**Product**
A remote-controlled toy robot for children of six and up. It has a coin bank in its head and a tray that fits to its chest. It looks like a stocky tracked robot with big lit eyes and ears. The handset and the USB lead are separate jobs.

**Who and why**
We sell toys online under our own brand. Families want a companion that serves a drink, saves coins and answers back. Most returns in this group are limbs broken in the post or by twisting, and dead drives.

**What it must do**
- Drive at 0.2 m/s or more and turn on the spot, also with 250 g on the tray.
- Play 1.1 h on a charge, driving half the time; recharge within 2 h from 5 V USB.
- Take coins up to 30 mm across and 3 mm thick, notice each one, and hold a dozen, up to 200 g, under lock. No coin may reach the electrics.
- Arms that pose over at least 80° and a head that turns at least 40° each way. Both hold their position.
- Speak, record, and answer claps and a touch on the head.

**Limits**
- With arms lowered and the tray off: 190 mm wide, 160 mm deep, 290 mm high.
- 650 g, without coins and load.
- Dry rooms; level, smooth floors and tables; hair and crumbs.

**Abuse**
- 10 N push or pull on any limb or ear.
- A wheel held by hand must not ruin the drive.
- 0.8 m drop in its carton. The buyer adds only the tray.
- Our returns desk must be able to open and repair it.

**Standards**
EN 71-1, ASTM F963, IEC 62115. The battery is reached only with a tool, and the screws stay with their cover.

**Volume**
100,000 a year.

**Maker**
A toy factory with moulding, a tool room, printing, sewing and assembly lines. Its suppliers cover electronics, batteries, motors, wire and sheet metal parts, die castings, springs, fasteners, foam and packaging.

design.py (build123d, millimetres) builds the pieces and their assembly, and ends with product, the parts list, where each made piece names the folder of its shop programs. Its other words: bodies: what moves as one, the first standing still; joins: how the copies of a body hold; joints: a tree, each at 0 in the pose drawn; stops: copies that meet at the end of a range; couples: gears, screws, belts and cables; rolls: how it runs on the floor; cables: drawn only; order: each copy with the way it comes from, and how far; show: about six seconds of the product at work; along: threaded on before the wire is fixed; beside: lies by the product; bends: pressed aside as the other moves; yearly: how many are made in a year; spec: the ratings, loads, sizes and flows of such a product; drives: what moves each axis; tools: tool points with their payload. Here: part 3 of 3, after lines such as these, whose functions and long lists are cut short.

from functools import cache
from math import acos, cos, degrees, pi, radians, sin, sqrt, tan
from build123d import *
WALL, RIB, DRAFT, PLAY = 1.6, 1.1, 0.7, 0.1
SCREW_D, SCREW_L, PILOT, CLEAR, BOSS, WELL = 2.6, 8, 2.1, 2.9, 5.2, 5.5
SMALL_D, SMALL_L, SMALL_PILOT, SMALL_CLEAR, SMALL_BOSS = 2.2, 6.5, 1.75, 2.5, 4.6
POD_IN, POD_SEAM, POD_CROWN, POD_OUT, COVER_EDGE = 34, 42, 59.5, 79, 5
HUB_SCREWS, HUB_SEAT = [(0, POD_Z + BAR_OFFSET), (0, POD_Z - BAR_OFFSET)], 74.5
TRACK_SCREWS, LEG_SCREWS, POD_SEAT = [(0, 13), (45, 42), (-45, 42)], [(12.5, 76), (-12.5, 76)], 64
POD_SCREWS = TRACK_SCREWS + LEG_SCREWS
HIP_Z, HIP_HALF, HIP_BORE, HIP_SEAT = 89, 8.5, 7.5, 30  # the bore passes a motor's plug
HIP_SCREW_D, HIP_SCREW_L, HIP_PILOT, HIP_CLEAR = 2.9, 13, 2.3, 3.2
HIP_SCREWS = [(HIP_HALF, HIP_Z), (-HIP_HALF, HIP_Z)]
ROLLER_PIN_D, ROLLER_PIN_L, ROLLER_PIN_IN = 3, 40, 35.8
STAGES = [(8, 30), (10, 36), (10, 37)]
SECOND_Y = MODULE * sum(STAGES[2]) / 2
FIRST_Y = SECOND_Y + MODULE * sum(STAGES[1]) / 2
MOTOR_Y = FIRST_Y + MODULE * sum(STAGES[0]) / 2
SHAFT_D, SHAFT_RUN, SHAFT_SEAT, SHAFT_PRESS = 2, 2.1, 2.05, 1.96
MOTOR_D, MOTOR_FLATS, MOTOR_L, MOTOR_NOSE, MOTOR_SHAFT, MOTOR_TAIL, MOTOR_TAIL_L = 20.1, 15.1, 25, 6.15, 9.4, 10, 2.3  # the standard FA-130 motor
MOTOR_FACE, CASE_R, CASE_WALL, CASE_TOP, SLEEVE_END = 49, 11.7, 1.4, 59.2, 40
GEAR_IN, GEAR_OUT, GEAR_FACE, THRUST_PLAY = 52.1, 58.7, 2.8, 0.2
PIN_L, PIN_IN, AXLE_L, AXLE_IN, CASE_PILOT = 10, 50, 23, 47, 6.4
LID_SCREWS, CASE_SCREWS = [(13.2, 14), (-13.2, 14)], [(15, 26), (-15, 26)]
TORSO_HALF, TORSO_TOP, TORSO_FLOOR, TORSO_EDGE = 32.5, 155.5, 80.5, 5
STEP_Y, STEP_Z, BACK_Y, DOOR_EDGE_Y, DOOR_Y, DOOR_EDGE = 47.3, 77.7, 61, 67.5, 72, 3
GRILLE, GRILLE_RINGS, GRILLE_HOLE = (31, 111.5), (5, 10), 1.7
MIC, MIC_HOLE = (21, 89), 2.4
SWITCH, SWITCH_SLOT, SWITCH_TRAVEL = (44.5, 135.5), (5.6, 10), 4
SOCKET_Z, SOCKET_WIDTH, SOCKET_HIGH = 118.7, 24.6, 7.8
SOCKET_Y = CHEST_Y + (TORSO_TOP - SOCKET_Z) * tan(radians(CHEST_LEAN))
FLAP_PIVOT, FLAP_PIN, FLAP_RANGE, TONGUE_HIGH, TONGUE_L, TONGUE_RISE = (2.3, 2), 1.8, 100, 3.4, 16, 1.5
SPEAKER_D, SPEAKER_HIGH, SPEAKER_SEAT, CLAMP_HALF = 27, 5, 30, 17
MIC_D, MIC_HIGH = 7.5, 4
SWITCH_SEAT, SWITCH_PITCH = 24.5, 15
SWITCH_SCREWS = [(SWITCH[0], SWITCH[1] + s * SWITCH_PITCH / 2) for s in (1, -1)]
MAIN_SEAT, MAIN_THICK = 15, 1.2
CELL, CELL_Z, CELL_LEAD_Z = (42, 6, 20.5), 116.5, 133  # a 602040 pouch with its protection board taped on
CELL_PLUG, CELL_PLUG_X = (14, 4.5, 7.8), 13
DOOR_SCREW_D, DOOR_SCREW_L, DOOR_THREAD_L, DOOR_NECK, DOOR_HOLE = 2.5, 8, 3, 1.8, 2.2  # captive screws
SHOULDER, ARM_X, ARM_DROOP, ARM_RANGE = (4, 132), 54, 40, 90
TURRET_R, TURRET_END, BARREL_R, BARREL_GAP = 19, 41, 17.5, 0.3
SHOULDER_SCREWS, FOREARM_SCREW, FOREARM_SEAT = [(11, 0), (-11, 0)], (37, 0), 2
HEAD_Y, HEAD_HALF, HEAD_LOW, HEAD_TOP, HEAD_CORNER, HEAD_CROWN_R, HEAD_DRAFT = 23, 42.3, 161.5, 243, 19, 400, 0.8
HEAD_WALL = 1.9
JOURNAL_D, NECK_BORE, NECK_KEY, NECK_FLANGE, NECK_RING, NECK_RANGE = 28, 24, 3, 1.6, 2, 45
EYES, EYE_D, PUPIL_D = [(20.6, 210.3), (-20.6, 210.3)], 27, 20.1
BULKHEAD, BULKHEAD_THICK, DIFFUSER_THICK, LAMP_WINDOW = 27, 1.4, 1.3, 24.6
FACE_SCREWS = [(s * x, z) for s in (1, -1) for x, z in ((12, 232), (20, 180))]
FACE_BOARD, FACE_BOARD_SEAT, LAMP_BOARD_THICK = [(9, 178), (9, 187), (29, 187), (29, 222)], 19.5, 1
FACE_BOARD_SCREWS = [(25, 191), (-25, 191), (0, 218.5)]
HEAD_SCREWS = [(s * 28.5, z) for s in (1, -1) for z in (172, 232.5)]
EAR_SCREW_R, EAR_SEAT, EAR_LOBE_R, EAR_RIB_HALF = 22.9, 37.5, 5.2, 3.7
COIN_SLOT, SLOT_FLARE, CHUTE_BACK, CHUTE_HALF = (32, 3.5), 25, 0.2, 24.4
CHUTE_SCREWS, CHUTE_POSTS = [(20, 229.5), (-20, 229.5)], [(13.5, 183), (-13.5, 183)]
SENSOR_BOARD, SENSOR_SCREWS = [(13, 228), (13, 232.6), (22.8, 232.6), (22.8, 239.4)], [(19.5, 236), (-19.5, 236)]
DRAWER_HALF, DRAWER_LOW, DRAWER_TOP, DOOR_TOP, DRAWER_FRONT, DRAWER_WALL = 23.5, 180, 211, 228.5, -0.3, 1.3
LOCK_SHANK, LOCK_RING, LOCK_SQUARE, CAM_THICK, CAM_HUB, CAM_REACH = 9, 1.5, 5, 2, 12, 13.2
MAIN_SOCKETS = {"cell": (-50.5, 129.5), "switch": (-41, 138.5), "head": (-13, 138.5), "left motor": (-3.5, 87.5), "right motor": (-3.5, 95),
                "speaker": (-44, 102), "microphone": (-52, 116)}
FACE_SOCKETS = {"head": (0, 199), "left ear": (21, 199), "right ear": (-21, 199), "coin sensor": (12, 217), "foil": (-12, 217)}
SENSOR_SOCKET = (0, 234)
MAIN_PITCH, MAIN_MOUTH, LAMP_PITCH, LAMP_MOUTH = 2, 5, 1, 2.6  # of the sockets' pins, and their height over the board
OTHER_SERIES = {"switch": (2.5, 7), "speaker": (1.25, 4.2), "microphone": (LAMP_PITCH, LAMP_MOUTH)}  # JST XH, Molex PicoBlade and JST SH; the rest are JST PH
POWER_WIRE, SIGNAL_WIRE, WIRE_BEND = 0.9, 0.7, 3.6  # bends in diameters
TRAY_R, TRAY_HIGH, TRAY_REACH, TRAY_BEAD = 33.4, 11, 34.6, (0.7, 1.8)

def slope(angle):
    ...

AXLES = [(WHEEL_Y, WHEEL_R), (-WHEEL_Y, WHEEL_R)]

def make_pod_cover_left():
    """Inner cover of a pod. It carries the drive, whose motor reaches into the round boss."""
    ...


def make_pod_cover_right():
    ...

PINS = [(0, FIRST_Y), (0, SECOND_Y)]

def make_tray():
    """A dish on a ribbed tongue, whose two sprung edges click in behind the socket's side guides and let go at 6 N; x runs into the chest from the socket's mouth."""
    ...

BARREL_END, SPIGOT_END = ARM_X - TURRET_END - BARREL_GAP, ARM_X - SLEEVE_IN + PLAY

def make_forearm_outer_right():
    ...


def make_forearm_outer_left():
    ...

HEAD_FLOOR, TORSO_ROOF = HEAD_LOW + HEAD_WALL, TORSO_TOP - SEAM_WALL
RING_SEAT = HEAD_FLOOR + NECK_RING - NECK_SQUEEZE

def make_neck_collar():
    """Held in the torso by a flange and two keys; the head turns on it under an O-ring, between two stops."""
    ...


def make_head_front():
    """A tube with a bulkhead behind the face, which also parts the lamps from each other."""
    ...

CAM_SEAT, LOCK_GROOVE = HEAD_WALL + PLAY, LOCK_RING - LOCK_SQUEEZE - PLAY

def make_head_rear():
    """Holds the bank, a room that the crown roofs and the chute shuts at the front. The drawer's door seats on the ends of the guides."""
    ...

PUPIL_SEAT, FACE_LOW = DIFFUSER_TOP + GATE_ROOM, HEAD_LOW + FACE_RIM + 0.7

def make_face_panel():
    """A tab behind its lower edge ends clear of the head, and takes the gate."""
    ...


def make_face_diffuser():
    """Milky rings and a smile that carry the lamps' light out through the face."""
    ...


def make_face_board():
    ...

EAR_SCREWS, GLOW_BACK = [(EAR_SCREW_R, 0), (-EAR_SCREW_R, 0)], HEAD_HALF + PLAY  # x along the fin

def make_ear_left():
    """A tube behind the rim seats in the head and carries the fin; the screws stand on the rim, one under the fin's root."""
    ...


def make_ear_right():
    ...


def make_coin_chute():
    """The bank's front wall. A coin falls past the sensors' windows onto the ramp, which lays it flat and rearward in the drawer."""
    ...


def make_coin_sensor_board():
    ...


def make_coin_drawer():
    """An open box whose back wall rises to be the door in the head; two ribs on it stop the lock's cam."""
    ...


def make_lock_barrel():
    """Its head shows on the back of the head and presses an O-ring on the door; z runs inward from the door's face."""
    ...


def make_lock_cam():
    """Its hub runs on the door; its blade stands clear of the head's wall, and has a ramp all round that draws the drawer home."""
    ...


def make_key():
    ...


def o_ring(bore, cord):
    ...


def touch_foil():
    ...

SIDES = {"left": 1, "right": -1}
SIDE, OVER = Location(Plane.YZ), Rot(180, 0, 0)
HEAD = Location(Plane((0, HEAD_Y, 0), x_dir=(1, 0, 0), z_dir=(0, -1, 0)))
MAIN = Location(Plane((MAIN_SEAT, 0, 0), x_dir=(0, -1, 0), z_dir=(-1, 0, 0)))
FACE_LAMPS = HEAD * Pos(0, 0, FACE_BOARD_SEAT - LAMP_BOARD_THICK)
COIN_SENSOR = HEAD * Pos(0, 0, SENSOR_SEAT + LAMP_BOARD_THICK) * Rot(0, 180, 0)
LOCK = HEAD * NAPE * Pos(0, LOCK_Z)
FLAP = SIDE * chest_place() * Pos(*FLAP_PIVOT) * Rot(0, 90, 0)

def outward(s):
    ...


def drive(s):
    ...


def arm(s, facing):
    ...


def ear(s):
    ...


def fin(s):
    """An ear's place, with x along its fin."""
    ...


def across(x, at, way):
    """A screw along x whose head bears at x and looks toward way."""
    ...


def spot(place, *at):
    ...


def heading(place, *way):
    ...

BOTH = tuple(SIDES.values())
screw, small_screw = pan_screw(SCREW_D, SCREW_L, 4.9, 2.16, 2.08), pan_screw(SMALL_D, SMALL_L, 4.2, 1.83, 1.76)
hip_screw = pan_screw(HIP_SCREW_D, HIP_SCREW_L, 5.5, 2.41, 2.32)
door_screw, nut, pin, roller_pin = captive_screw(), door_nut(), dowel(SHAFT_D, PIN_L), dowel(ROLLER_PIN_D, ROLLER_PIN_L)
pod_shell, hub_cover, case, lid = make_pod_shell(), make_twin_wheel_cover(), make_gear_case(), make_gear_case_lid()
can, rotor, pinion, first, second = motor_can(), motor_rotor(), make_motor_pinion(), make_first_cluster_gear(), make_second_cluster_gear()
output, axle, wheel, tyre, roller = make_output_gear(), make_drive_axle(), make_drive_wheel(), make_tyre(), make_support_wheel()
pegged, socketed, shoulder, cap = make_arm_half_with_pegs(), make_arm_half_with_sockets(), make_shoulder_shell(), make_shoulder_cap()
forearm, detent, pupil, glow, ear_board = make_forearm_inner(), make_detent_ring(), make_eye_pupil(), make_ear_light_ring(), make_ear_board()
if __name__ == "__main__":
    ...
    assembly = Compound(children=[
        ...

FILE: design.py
        *[across(SWITCH_SEAT - 0.5, at, -1) * small_screw for at in SWITCH_SCREWS],  # Switch screw

        *[outward(s) * pod_shell for s in BOTH],  # Pod shell
        SIDE * make_pod_cover_left(),  # Pod cover left-1
        SIDE * make_pod_cover_right(),  # Pod cover right-1
        *[across(s * (POD_SEAT - WALL), at, -s) * screw for s in BOTH for at in POD_SCREWS],  # Pod screw
        *[across(s * HIP_SEAT, at, -s) * hip_screw for s in BOTH for at in HIP_SCREWS],  # Hip screw
        *[outward(s) * hub_cover for s in BOTH],  # Twin-wheel cover
        *[across(s * (HUB_SEAT - WALL), at, -s) * small_screw for s in BOTH for at in HUB_SCREWS],  # Wheel cover screw
        *[drive(s) * case for s in BOTH],  # Gear case
        *[drive(s) * lid for s in BOTH],  # Gear case lid
        *[drive(s) * Pos(*at, CASE_TOP + WALL) * screw for s in BOTH for at in LID_SCREWS],  # Lid screw
        *[drive(s) * Pos(*at, MOTOR_FACE + WALL) * screw for s in BOTH for at in CASE_SCREWS],  # Gear case screw
        *[drive(s) * Pos(0, MOTOR_Y, MOTOR_FACE) * can for s in BOTH],  # Motor
        *[drive(s) * Pos(0, MOTOR_Y, MOTOR_FACE) * rotor for s in BOTH],  # Motor rotor
        *[drive(s) * Pos(0, MOTOR_Y) * pinion for s in BOTH],  # Motor pinion
        *[drive(s) * Pos(0, FIRST_Y) * first for s in BOTH],  # First cluster gear
        *[drive(s) * Pos(0, SECOND_Y) * second for s in BOTH],  # Second cluster gear
        *[drive(s) * Pos(*at, PIN_IN) * pin for s in BOTH for at in PINS],  # Gear pin
        *[drive(s) * output for s in BOTH],  # Output gear
        *[drive(s) * axle for s in BOTH],  # Drive axle
        *[drive(s) * wheel for s in BOTH],  # Drive wheel
        *[drive(s) * tyre for s in BOTH],  # Tyre
        *[across(0, AXLES[1], s) * roller for s in BOTH],  # Support wheel
        *[across(s * ROLLER_PIN_IN, AXLES[1], s) * roller_pin for s in BOTH],  # Support axle

        *[arm(s, -1) * pegged for s in BOTH],  # Arm half with pegs
        *[arm(s, -1) * socketed for s in BOTH],  # Arm half with sockets
        *[arm(s, -s) * shoulder for s in BOTH],  # Shoulder shell
        *[arm(s, s) * cap for s in BOTH],  # Shoulder cap
        *[arm(s, -s) * Pos(*at, WALL) * screw for s in BOTH for at in SHOULDER_SCREWS],  # Shoulder screw
        *[arm(s, -s) * Pos(0, 0, SPIGOT_END) * detent for s in BOTH],  # Detent ring
        *[arm(s, -s) * Pos(0, 0, SPIGOT_END + WALL) * screw for s in BOTH],  # Detent screw
        *[arm(s, -s) * forearm for s in BOTH],  # Forearm inner
        arm(1, 1) * make_forearm_outer_left(),  # Forearm outer left-1
        arm(-1, -1) * make_forearm_outer_right(),  # Forearm outer right-1
        *[arm(s, -s) * Pos(*FOREARM_SCREW, WALL - FOREARM_SEAT) * screw for s in BOTH],  # Forearm screw

        Pos(0, HEAD_Y) * make_neck_collar(),  # Neck collar-1
        Pos(0, HEAD_Y, (HEAD_FLOOR + RING_SEAT) / 2) * o_ring(JOURNAL_D, NECK_RING),  # Neck O-ring-1
        HEAD * make_head_front(),  # Head front-1
        HEAD * make_head_rear(),  # Head rear-1
        *[HEAD * Pos(*at, -WALL) * OVER * screw for at in HEAD_SCREWS],  # Head screw
        HEAD * make_face_panel(),  # Face panel-1
        HEAD * make_face_diffuser(),  # Face diffuser-1
        *[HEAD * Pos(*at, BULKHEAD - BULKHEAD_THICK) * OVER * screw for at in FACE_SCREWS],  # Face screw
        *[HEAD * Pos(*at) * pupil for at in EYES],  # Eye pupil
        *[HEAD * Pos(*at, PUPIL_SEAT - DIFFUSER_THICK) * OVER * small_screw for at in EYES],  # Pupil screw
        FACE_LAMPS * make_face_board(),  # Face board-1
        *[FACE_LAMPS * Pos(*at) * OVER * small_screw for at in FACE_BOARD_SCREWS],  # Face board screw
        HEAD * touch_foil(),  # Touch foil-1
        ear(1) * make_ear_left(),  # Ear left-1
        ear(-1) * make_ear_right(),  # Ear right-1
        *[fin(s) * glow for s in BOTH],  # Ear light ring
        *[fin(s) * Pos(0, 0, EAR_SEAT - LAMP_BOARD_THICK) * ear_board for s in BOTH],  # Ear board
        *[fin(s) * Pos(*at, EAR_SEAT - LAMP_BOARD_THICK) * OVER * small_screw for s in BOTH for at in EAR_SCREWS],  # Ear screw
        HEAD * make_coin_chute(),  # Coin chute-1
        *[HEAD * Pos(*at, CHUTE_BACK) * OVER * small_screw for at in CHUTE_SCREWS],  # Chute screw
        COIN_SENSOR * make_coin_sensor_board(),  # Coin sensor board-1
        *[COIN_SENSOR * Pos(*at) * OVER * small_screw for at in SENSOR_SCREWS],  # Coin sensor screw
        HEAD * make_coin_drawer(),  # Coin drawer-1
        LOCK * make_lock_barrel(),  # Lock barrel-1
        LOCK * Pos(0, 0, -LOCK_GROOVE / 2) * o_ring(LOCK_SHANK, LOCK_RING),  # Lock O-ring-1
        LOCK * Pos(0, 0, CAM_SEAT) * make_lock_cam(),  # Lock cam-1
        LOCK * Pos(0, 0, CAM_SEAT + LOCK_SQUARE + 1.4) * small_screw,  # Lock screw-1

        Pos(POD_IN + TRAY_R, 96) * Rot(0, 0, 90) * Pos(TRAY_REACH, 0) * make_tray(),  # Tray-1
        Pos(-POD_CROWN, 70) * Rot(0, 0, 90) * make_key(),  # Key-1
    ])

# ---------------------------------------------------------------- product

RED, BLACK, MILKY, NATURAL = "#e01f26 plastic", "#141416 plastic", "#eef0f8 plastic", "#f1eee4 plastic"
MADE = {
    ("ABS", RED): ["Torso left", "Torso right", "Battery door", "Tray flap", "Switch knob", "Twin-wheel cover", "Shoulder shell", "Shoulder cap", "Forearm inner",
                   "Forearm outer left", "Forearm outer right", "Neck collar", "Head front", "Head rear", "Coin drawer", "Lock barrel", "Tray"],
    ("ABS", BLACK): ["Pod shell", "Pod cover left", "Pod cover right", "Arm half with pegs", "Arm half with sockets", "Face panel", "Eye pupil", "Ear left", "Ear right",
                     "Speaker clamp", "Coin chute", "Gear case", "Gear case lid"],
    ("PC", MILKY): ["Face diffuser", "Ear light ring"],
    ("acetal (POM)", NATURAL): ["Motor pinion", "First cluster gear", "Second cluster gear", "Output gear", "Detent ring", "Lock cam"],
    ("acetal (POM)", BLACK): ["Drive wheel"],
    ("HDPE", BLACK): ["Support wheel"],
    ("acetal (POM)", RED): ["Key"],
    ("TPE", "black rubber"): ["Tyre"],
    ("stainless steel 304", "steel"): ["Drive axle"],
    ("FR4", "green"): ["Main board", "Face board", "Coin sensor board"],
    ("FR4", "white"): ["Ear board"],
}
MOTOR = "brushed DC motor 130, 3.7 V, 7000 rpm, with knurled shaft and 100 nF suppression capacitor"
SLIDE_SWITCH = "slide switch SPDT, 2 A, with mounting ears"
pieces = {name: {"folder": name.lower().replace(" ", "_").replace("-", "_"), "material": material, "finish": finish}
          for (material, finish), names in MADE.items() for name in names}
pieces["Detent ring"]["flexible"] = True
pieces |= {f"{name} screw": {"bought": f"TAPPING {SCREW_D}x{SCREW_L}"} for name in ("Torso", "Pod", "Lid", "Gear case", "Shoulder", "Detent", "Forearm", "Head", "Face")}
pieces |= {f"{name} screw": {"bought": f"TAPPING {SMALL_D}x{SMALL_L}"}
           for name in ("Main board", "Clamp", "Switch", "Wheel cover", "Pupil", "Face board", "Ear", "Chute", "Coin sensor", "Lock")}

pieces |= {
    "Hip screw": {"bought": f"TAPPING {HIP_SCREW_D}x{HIP_SCREW_L}"},
    "Door screw": {"bought": f"captive pan head screw M{DOOR_SCREW_D} x {DOOR_SCREW_L}, waisted shank, cross recess", "finish": "zinc steel", "material": "steel",
                   "threads": [{"male": True, "d": DOOR_SCREW_D, "pitch": 0.45, "from": [0, 0, DOOR_THREAD_L - DOOR_SCREW_L], "to": [0, 0, -DOOR_SCREW_L]}]},
    "Door nut": {"bought": "ISO4032 M2.5"},
    "Gear pin": {"bought": f"ISO2338 {SHAFT_D}x{PIN_L}"},
    "Support axle": {"bought": f"ISO2338 {ROLLER_PIN_D}x{ROLLER_PIN_L}"},
    "Neck O-ring": {"bought": f"ORING {JOURNAL_D}x{NECK_RING}", "material": "silicone"},  # a friction spring, 40 Shore A, greased: 25 N, 0.15 N m
    "Lock O-ring": {"bought": f"ORING {LOCK_SHANK}x{LOCK_RING}", "material": "silicone"},  # a friction spring, 40 Shore A, greased
    "Motor": {"bought": MOTOR, "finish": "zinc steel", "material": "steel", "grams": 15.5},
    "Motor rotor": {"bought": MOTOR, "finish": "steel", "material": "steel", "grams": 0.8},
    "Cell": {"bought": "lithium polymer battery 602040, 3.7 V 0.4 Ah, 5C discharge, with protection circuit and thermistor", "finish": "aluminium", "grams": 9},
    "Cell connector": {"bought": "wire-to-wire connector PH, 3-way, 2 A, plug and socket", "finish": NATURAL, "grams": 0.5},
    "Cell pad": {"bought": "self-adhesive foam pad 30 x 12 x 4", "finish": "dark grey rubber", "material": "foam", "grams": 0.1},
    "Speaker pad": {"bought": "self-adhesive foam pad 12 x 6 x 2", "finish": "dark grey rubber", "material": "foam", "grams": 0.02},
    "Speaker": {"bought": "speaker 27 mm, 8 ohm 0.5 W", "finish": "zinc steel", "grams": 5},
    "Microphone": {"bought": "electret microphone 6 mm in a rubber boot", "finish": "black rubber", "material": "rubber", "grams": 0.4},
    "Power switch": {"bought": SLIDE_SWITCH, "finish": "blackened steel", "grams": 1},
    "Switch slider": {"bought": SLIDE_SWITCH, "finish": BLACK, "grams": 0.1},
    "Touch foil": {"bought": "self-adhesive copper foil 30 x 16", "finish": "copper", "material": "copper", "grams": 0.4},
}


def copies(name, count, group=1):
    """The copies of a piece that belong to one side: count of them for each."""
    return [f"{name}-{(group - 1) * count + k + 1}" for k in range(count)]


def put(names, way, travel=40):
    return {"put": [names] if isinstance(names, str) else names, "from": list(way), "travel": travel}


X, Y, Z = (1, 0, 0), (0, 1, 0), (0, 0, 1)
RIGHT, FRONT = (-1, 0, 0), (0, -1, 0)
RATIO = (STAGES[0][1] / STAGES[0][0]) * (STAGES[1][1] / STAGES[1][0]) * (STAGES[2][1] / STAGES[2][0])
bodies, joins, joints, stops, couples, drives, limbs_first = {"frame": ["Torso left-1"]}, [], [], [], [], [], {}

for n, (side, s) in enumerate(SIDES.items(), 1):
    out, inward, torso, cover = (s, 0, 0), (-s, 0, 0), f"Torso {side}-1", f"Pod cover {side}-1"
    train = [(f"{side} wheel", 0, f"Output gear-{n}"), (f"{side} second gear", SECOND_Y, f"Second cluster gear-{n}"),
             (f"{side} first gear", FIRST_Y, f"First cluster gear-{n}"), (f"{side} rotor", MOTOR_Y, f"Motor pinion-{n}")]
    for name, y, gear in train:
        bodies[name] = [gear]
        joints.append({"name": name, "type": "hinge", "on": "frame", "moves": name, "at": spot(drive(s), 0, y, GEAR_IN), "axis": X})
    for (slow, _, big), (fast, _, small), teeth in zip(train, train[1:], STAGES[::-1]):
        couples.append({"follows": fast, "drive": slow, "ratio": -teeth[1] / teeth[0], "between": [small, big]})
    bodies[f"{side} wheel"] += [f"Drive axle-{n}", f"Drive wheel-{n}", f"Tyre-{n}"]
    bodies[f"{side} rotor"] += [f"Motor rotor-{n}"]
    bodies[f"{side} support wheel"] = [f"Support wheel-{n}"]
    bodies[f"{side} arm"] = [f"Forearm outer {side}-1", *copies("Shoulder screw", 2, n), *(f"{name}-{n}" for name in (
        "Arm half with pegs", "Arm half with sockets", "Shoulder shell", "Shoulder cap", "Detent ring", "Detent screw", "Forearm inner", "Forearm screw"))]
    joints += [{"name": f"{side} support wheel", "type": "hinge", "on": "frame", "moves": f"{side} support wheel", "at": [s * POD_CROWN, *AXLES[1]], "axis": X},
               {"name": f"{side} shoulder", "type": "hinge", "on": "frame", "moves": f"{side} arm", "at": [s * TURRET_END, *SHOULDER], "axis": RIGHT,
                "range": [0, ARM_RANGE], "holds_by": [f"Detent ring-{n}", torso]}]
    stops += [{"joint": f"{side} shoulder", "at": at, "between": [f"Shoulder shell-{n}", torso]} for at in (0, ARM_RANGE)]
    joins += [[f"Motor pinion-{n}", f"Motor rotor-{n}", "press"], [f"Output gear-{n}", f"Drive axle-{n}", "press"], [f"Drive wheel-{n}", f"Drive axle-{n}", "press"],
              [f"Tyre-{n}", f"Drive wheel-{n}", "press"],  # it is stretched over the rim's ridge
              [f"Arm half with pegs-{n}", f"Arm half with sockets-{n}", "glue"]]  # solvent cement on the seam
    # 0.8 mN m at 7000 rpm and 2.1 mN m at the driver's limit of 0.6 A, through three stages that pass 0.9 each
    drives.append({"joint": f"{side} wheel", "by": [f"Motor-{n}", f"Motor rotor-{n}"], "rated": round(0.0008 * RATIO * 0.9 ** 3, 3),
                   "peak": round(0.0021 * RATIO * 0.9 ** 3, 3), "speed": round(7000 * 6 / RATIO)})
    halves = [f"Arm half with pegs-{n}", f"Arm half with sockets-{n}"]
    limbs_first[side] = [
        {"group": f"{side} motor", "steps": [{"put": [f"Motor-{n}", f"Motor rotor-{n}"]}, put(f"Motor pinion-{n}", out)]},
        {"group": f"{side} axle", "steps": [{"put": [f"Drive axle-{n}"]}, put(f"Output gear-{n}", inward)]},
        {"group": f"{side} tyred wheel", "steps": [{"put": [f"Drive wheel-{n}"]}, put(f"Tyre-{n}", out)]},
        {"group": f"{side} drive", "steps": [
            {"put": [f"Gear case-{n}"]}, put(copies("Gear pin", 2, n), out), put(f"@{side} axle", out), put(f"First cluster gear-{n}", out),
            put(f"Second cluster gear-{n}", out), put(f"Gear case lid-{n}", out), put(copies("Lid screw", 2, n), out), put(f"@{side} tyred wheel", out),
            put(f"@{side} motor", inward)]},
        {"group": f"{side} pod shell", "steps": [{"put": [f"Pod shell-{n}"]}, put(f"Twin-wheel cover-{n}", out), put(copies("Wheel cover screw", 2, n), inward)]},
        {"group": f"{side} leg", "steps": [
            {"put": [cover]}, put(f"@{side} drive", out, 60), put(copies("Gear case screw", 2, n), out), put(f"Support axle-{n}", out), put(f"Support wheel-{n}", out),
            put(f"@{side} pod shell", out, 50), put(copies("Pod screw", len(POD_SCREWS), n), inward, 60)]},
        {"group": f"{side} arm", "steps": [
            {"put": halves[:1]}, put(halves[1], X), put(f"Forearm inner-{n}", inward), put(f"Forearm outer {side}-1", out), put(f"Forearm screw-{n}", inward),
            put(f"Shoulder shell-{n}", inward), put(f"Shoulder cap-{n}", out), put(copies("Shoulder screw", 2, n), inward)]},
        {"group": f"{side} side", "steps": [
            {"put": [torso]}, put(f"@{side} leg", out, 30), put(copies("Hip screw", 2, n), inward, 60), put(f"@{side} arm", out, 70),
            put(f"Detent ring-{n}", inward, 60), put(f"Detent screw-{n}", inward, 60)]},
        {"group": f"{side} ear", "steps": [
            {"put": [f"Ear {side}-1"]}, put(f"Ear light ring-{n}", inward), put(f"Ear board-{n}", inward), put(copies("Ear screw", 2, n), inward)]}]

INTO_LOCK = heading(LOCK, 0, 0, 1)
OUT_OF_LOCK = [-v for v in INTO_LOCK]
bodies |= {
    "head": ["Head front-1", "Head rear-1", "Face panel-1", "Face diffuser-1", "Face board-1", "Touch foil-1", "Ear left-1", "Ear right-1", "Coin chute-1",
             "Coin sensor board-1", *(c for name, count in (("Head screw", 4), ("Face screw", 4), ("Eye pupil", 2), ("Pupil screw", 2),
             ("Face board screw", 3), ("Ear light ring", 2), ("Ear board", 2), ("Ear screw", 4), ("Chute screw", 2), ("Coin sensor screw", 2)) for c in copies(name, count))],
    "drawer": ["Coin drawer-1"],
    "lock": ["Lock barrel-1", "Lock O-ring-1", "Lock cam-1", "Lock screw-1"],
    "flap": ["Tray flap-1"],
    "switch": ["Switch slider-1", "Switch knob-1"],
}
# Foil and pads are self-adhesive, and the cell's connector lies on double-sided tape.
joins += [["Touch foil-1", "Head front-1", "glue"], ["Cell pad-1", "Battery door-1", "glue"], ["Speaker pad-1", "Speaker clamp-1", "glue"],
          ["Cell connector-1", "Torso left-1", "glue"], ["Microphone-1", "Torso left-1", "press"]]
joints += [
    {"name": "neck", "type": "hinge", "on": "frame", "moves": "head", "at": [0, HEAD_Y, HEAD_LOW], "axis": Z, "range": [-NECK_RANGE, NECK_RANGE],
     "holds_by": ["Neck O-ring-1", "Head front-1"]},
    {"name": "drawer", "type": "slide", "on": "head", "moves": "drawer", "at": [0, HEAD_Y, DRAWER_LOW], "axis": Y, "range": [0, 55], "comes_out": True, "after": {"lock": 90}},
    {"name": "lock", "type": "hinge", "on": "drawer", "moves": "lock", "at": spot(LOCK, 0, 0, 0), "axis": INTO_LOCK, "range": [0, 90],
     "holds_by": ["Lock O-ring-1", "Coin drawer-1"]},
    {"name": "tray flap", "type": "hinge", "on": "frame", "moves": "flap", "at": spot(FLAP, 0, 0, 0), "axis": X, "range": [0, FLAP_RANGE]},  # its weight lays it on its stop
    {"name": "power", "type": "slide", "on": "frame", "moves": "switch", "at": [SWITCH_SEAT, *SWITCH], "axis": Z, "range": [0, SWITCH_TRAVEL],
     "holds_by": ["Switch slider-1", "Power switch-1"]},
]
stops += [{"joint": "neck", "at": s * NECK_RANGE, "between": ["Head front-1", "Neck collar-1"]} for s in BOTH]
stops += [{"joint": "lock", "at": at, "between": ["Lock cam-1", "Coin drawer-1"]} for at in (0, 90)]
stops += [{"joint": "power", "at": at, "between": ["Switch slider-1", "Power switch-1"]} for at in (0, SWITCH_TRAVEL)]
stops += [{"joint": "drawer", "at": 0, "between": ["Coin drawer-1", "Head rear-1"]}]
stops += [{"joint": "tray flap", "at": at, "between": ["Tray flap-1", "Torso left-1"]} for at in (0, FLAP_RANGE)]

order = [
    *limbs_first["left"], *limbs_first["right"],
    {"group": "face", "steps": [{"put": ["Face diffuser-1"]}, put(copies("Eye pupil", 2), FRONT), put(copies("Pupil screw", 2), Y), put("Face panel-1", FRONT)]},
    {"group": "chute", "steps": [{"put": ["Coin chute-1"]}, put("Coin sensor board-1", FRONT), put(copies("Coin sensor screw", 2), FRONT)]},
    {"group": "neck", "steps": [{"put": ["Neck collar-1"]}, put("Neck O-ring-1", Z)]},
    {"group": "lock", "steps": [{"put": ["Lock barrel-1"]}, put("Lock O-ring-1", INTO_LOCK)]},
    {"group": "bank", "steps": [{"put": ["Head rear-1"]}, put("Coin drawer-1", Y, 70), put("@lock", OUT_OF_LOCK), put("Lock cam-1", INTO_LOCK, 60), put("Lock screw-1", INTO_LOCK, 60)]},
    {"group": "head", "steps": [
        {"put": ["Head front-1"]}, put("@face", FRONT), put(copies("Face screw", 4), Y), put("Touch foil-1", Y), put("Face board-1", Y),
        put(copies("Face board screw", 3), Y), put("@chute", Y), put(copies("Chute screw", 2), Y), put("@left ear", Y, 60), put("@right ear", Y, 60), put("@neck", Y),
        put("@bank", Y, 70), put(copies("Head screw", 4), Y, 70)]},
    {"group": "switch", "steps": [{"put": ["Power switch-1", "Switch slider-1"]}, put("Switch knob-1", X)]},
    {"group": "door", "steps": [{"put": ["Battery door-1"]}, put("Cell pad-1", FRONT)]},
    {"group": "clamp", "steps": [{"put": ["Speaker clamp-1"]}, put("Speaker pad-1", X)]},
    {"put": ["@left side"]},
    put("@switch", RIGHT, 60), put(copies("Switch screw", 2), RIGHT, 60), put("Microphone-1", RIGHT, 60), put("Speaker-1", RIGHT, 60), put("@clamp", RIGHT, 60),
    put(copies("Clamp screw", 2), RIGHT, 60), put("Main board-1", RIGHT), put(copies("Main board screw", 4), RIGHT), put(copies("Door nut", 2), RIGHT),
    put("Tray flap-1", RIGHT), put("@head", RIGHT, 90), put("@right side", RIGHT, 90),
    put(copies("Torso screw", 4), RIGHT, 60),  # the right arm is first raised on its shoulder, off the well of the fourth
    put("Cell connector-1", Y), put("Cell-1", Y), put("@door", Y), put(copies("Door screw", 2), Y), put("Tray-1", Z), put("Key-1", Z),
]


def lead(colour, d, *corners):
    """A wire along straight runs that are joined by bends; above the neck it turns with the head."""
    corners = [Vector(c) for c in corners]
    ways = [(b - a).normalized() for a, b in zip(corners, corners[1:])]
    stations = [(corners[0], ways[0])]
    for corner, before, after in zip(corners[1:], ways, ways[1:]):
        reach = WIRE_BEND * d * slope(before.get_angle(after) / 2)
        stations += [(corner - before * reach, before), (corner + after * reach, after)]
    stations += [(corners[-1], ways[-1])]
    through = [["head" if at.Z > HEAD_LOW else "frame", [round(v, 2) for v in at], [round(v, 3) for v in way]] for at, way in stations]
    return {"d": d, "finish": f"{colour} plastic", "through": through}


def main_pin(socket, k, ways=2, rise=7):
    """The last run of a wire, down into a socket of the main board."""
    (x, y), (pitch, mouth) = MAIN_SOCKETS[socket], OTHER_SERIES.get(socket, (MAIN_PITCH, MAIN_MOUTH))
    return [spot(MAIN, x + (k - (ways - 1) / 2) * pitch, y, MAIN_THICK + h) for h in (MAIN_MOUTH + rise, mouth)]


def face_pin(socket, k, ways, rise=6):
    x, y = FACE_SOCKETS[socket]
    return [spot(FACE_LAMPS, x + ((ways - 1) / 2 - k) * LAMP_PITCH, y, -LAMP_MOUTH - h) for h in (rise, 0)]


# Rails: the cell, 3.7 V, up to 1.6 A with both motors held, behind a 1.5 A resettable fuse, charged at 0.4 A from the 5 V USB socket; the switched cell voltage,
# for motors, speaker and lamps; 3.3 V, 70 mA, from the main board's regulator, for controller, memory, radio, microphone, touch sensor and coin sensor.
# Each motor (0.25 A) has one half of a DRV8833 bridge, with dead time and a current limit of 0.6 A, and two wires through its hip; the controller reads that current,
# stops a motor that has been held for a second, and ramps its speed over 0.4 s, so that a full tray stays upright. The speaker has a PAM8302A amplifier (0.4 W),
# the microphone an amplifier stage, with two wires each. The power switch lies between the fuse and all loads. Eight wires through the neck carry both rails,
# ground, three lamp colours, touch and coin; the face board passes three on to the coin sensor and four to each ear.
# The leads end in keyed plugs. On the main board only the two motors share a series and pin count, and they have the same pin-out.
# The leads are drawn only to the mouths of the boards' sockets
PAIR, HEAD_COLOURS = ("red", "black"), ("white", "yellow", "orange", "red", "black", "brown", "green", "blue")
cables = []
for k, colour in enumerate(PAIR):
    o = 2 * k - 1
    for side, s in SIDES.items():  # motors: up the leg and through the hip; the left round the board's front edge, the right in a loop that lets the torso open
        tag = [spot(drive(s), -4 * o * s, MOTOR_Y + MOTOR_FLATS / 2 + 1.4, h) for h in (MOTOR_FACE - MOTOR_L + 2.5, POD_IN + 2.8)]
        leg = [(s * 39.5, 8 - o, 62), (s * 39.5, 4 - o, 72), (s * 39.5, -0.6 * o, 82), (s * 39.5, -0.6 * o, HIP_Z), (s * 23.5, -0.6 * o, HIP_Z)]
        waist = [(19, -5 - 0.6 * o, HIP_Z), (1.8 - o, -5 - 0.6 * o, HIP_Z)]
        loop = [(-18 + 0.6 * o, -0.6 * o, HIP_Z), (-18 + 0.6 * o, 30 - 0.6 * o, HIP_Z), (-8 - 0.6 * o, 30 - 0.6 * o, HIP_Z + 2)]
        cables.append(lead(colour, POWER_WIRE, *tag, *leg, *(waist if s > 0 else loop), *main_pin(f"{side} motor", 1 - k if s > 0 else k, rise=7 + o if s > 0 else 16.8 + 0.6 * o)))
    pole = (SWITCH_SEAT - 6.7, SWITCH[1] + 3 * k)  # power switch: over the board's top edge
    cables.append(lead("red", POWER_WIRE, (pole[0], SWITCH[0] - 0.7, pole[1]), (pole[0], 37.5 + o, pole[1]), (pole[0], 37.5 + o, 146), (1.8, 37.5 + o, 146), *main_pin("switch", 1 - k)))
    tag = (GRILLE[0] + 3 * o, GRILLE[1] - 10)  # speaker and microphone: through the board's cut corner
    cables.append(lead(colour, SIGNAL_WIRE, (SPEAKER_SEAT - 2.6, *tag), (21 + o, *tag), (21 + o, 49.5 + o / 2, 94.5), (1.8, 49.5 + o / 2, 93.5), *main_pin("speaker", 1 - k)))
    tag = (MIC[0], MIC[1] - o)
    cables.append(lead(colour, SIGNAL_WIRE, (TORSO_HALF - WALL - MIC_HIGH, *tag), (23.5, *tag), (19, 31, 95 - o / 2), (19, 42, 95 - o / 2), (19, 55 - o / 2, 90), (0, 55 - o / 2, 92),
                       *main_pin("microphone", k, rise=9)))  # the capsule's red plus lead on pin 1, its case on ground
for k, colour in enumerate(("orange", "white", "black")):  # coin sensor: to the face board, pin for pin; the sockets face each other, so the wires cross at three levels
    x, y = SENSOR_SOCKET[0] + (1 - k) * LAMP_PITCH, SENSOR_SOCKET[1]
    cables.append(lead(colour, SIGNAL_WIRE, *(spot(COIN_SENSOR, x, y, -LAMP_MOUTH - h) for h in (0, 2.8 + k)), *face_pin("coin sensor", k, 3, 7 - k)))
for k, colour in enumerate(("red", "black", "white")):  # cell and its thermistor: to the connector under the door, and on through the notch in the back
    x, y, z, tab = 1.2 * (1 - k), BACK_Y + CELL_PLUG[1] / 2, CELL_LEAD_Z + (k - 1) * MAIN_PITCH, CELL_Z + 7.8 - k
    near, far = (CELL_PLUG_X + s * CELL_PLUG[0] / 2 for s in (-1, 1))
    cables.append(lead(colour, POWER_WIRE, (CELL[0] / 2, y, tab), (far + 5 + k, y, tab), (far + 5 + k, y, z), (far, y, z)))
    cables.append(lead(colour, POWER_WIRE, (near, y, z), (x, y, z), *main_pin("cell", k, 3, 8.8 - x)))
for k, colour in enumerate(HEAD_COLOURS):  # head: through the neck and in front of the bank
    x = 3.5 - k
    cables.append(lead(colour, SIGNAL_WIRE, *main_pin("head", k, 8, 6.5)[::-1], (x / 2, HEAD_Y - 2 + x, 147), (x, HEAD_Y - 2, 170), (x, 13.3, 178), *face_pin("head", k, 8)))
for side, s in SIDES.items():
    for k, colour in enumerate(("red", "brown", "green", "blue")):
        mouth, bend = (spot(fin(s), 0, (k - 1.5) * LAMP_PITCH, EAR_SEAT - LAMP_BOARD_THICK - LAMP_MOUTH - h) for h in (0, 3.5))
        cables.append(lead(colour, SIGNAL_WIRE, mouth, bend, (bend[0], 16.5 - k, bend[2]), *face_pin(f"{side} ear", k, 4, 8.5 - k)))
x, z = FACE_SOCKETS["foil"]
cables.append(lead("yellow", SIGNAL_WIRE, (x, 10, HEAD_TOP - HEAD_WALL - 0.5), (x, 10, z), spot(FACE_LAMPS, x, z, 0)))

product = {
    "name": "Remote-controlled toy robot with coin bank",
    "yearly": 100000,
    "pieces": pieces, "bodies": bodies, "joins": joins, "joints": joints, "stops": stops, "couples": couples, "drives": drives,
    "bends": [["Detent ring-1", "Torso left-1"], ["Detent ring-2", "Torso right-1"]],
    "rolls": {"along": FRONT, "wheels": [[f"{side} {kind}", f"{copy}-{n}"] for n, side in enumerate(SIDES, 1)
                                         for kind, copy in (("wheel", "Tyre"), ("support wheel", "Support wheel"))]},
    # the load stands on the tray, whose tongue sits in the socket that both torso shells form
    "tools": [{"on": "Torso left-1", "at": [0, SOCKET_Y - TRAY_REACH, SOCKET_Z], "payload_kg": 0.25}],
    "beside": ["Tray-1", "Key-1"],
    "cables": cables,
    "order": order,
    "show": [{"move": {"power": SWITCH_TRAVEL}, "seconds": 0.3},
             {"light": True, "seconds": 0.3},
             {"move": {"roll": 150, "left shoulder": 40, "right shoulder": 40}, "seconds": 1.5},
             {"move": {"neck": 40, "left shoulder": 85, "right shoulder": 0}, "seconds": 1},
             {"move": {"neck": -40, "left shoulder": 0, "right shoulder": 85}, "seconds": 1},
             {"move": {"neck": 0, "right shoulder": 0, "roll": 0, "lock": 90}, "seconds": 1.2},
             {"move": {"drawer": 35}, "seconds": 0.8}],
    "spec": {"size": [170, 140, 255], "grams": 500, "volts": 3.7, "watts": 1.3, "run_hours": 1.1},
}
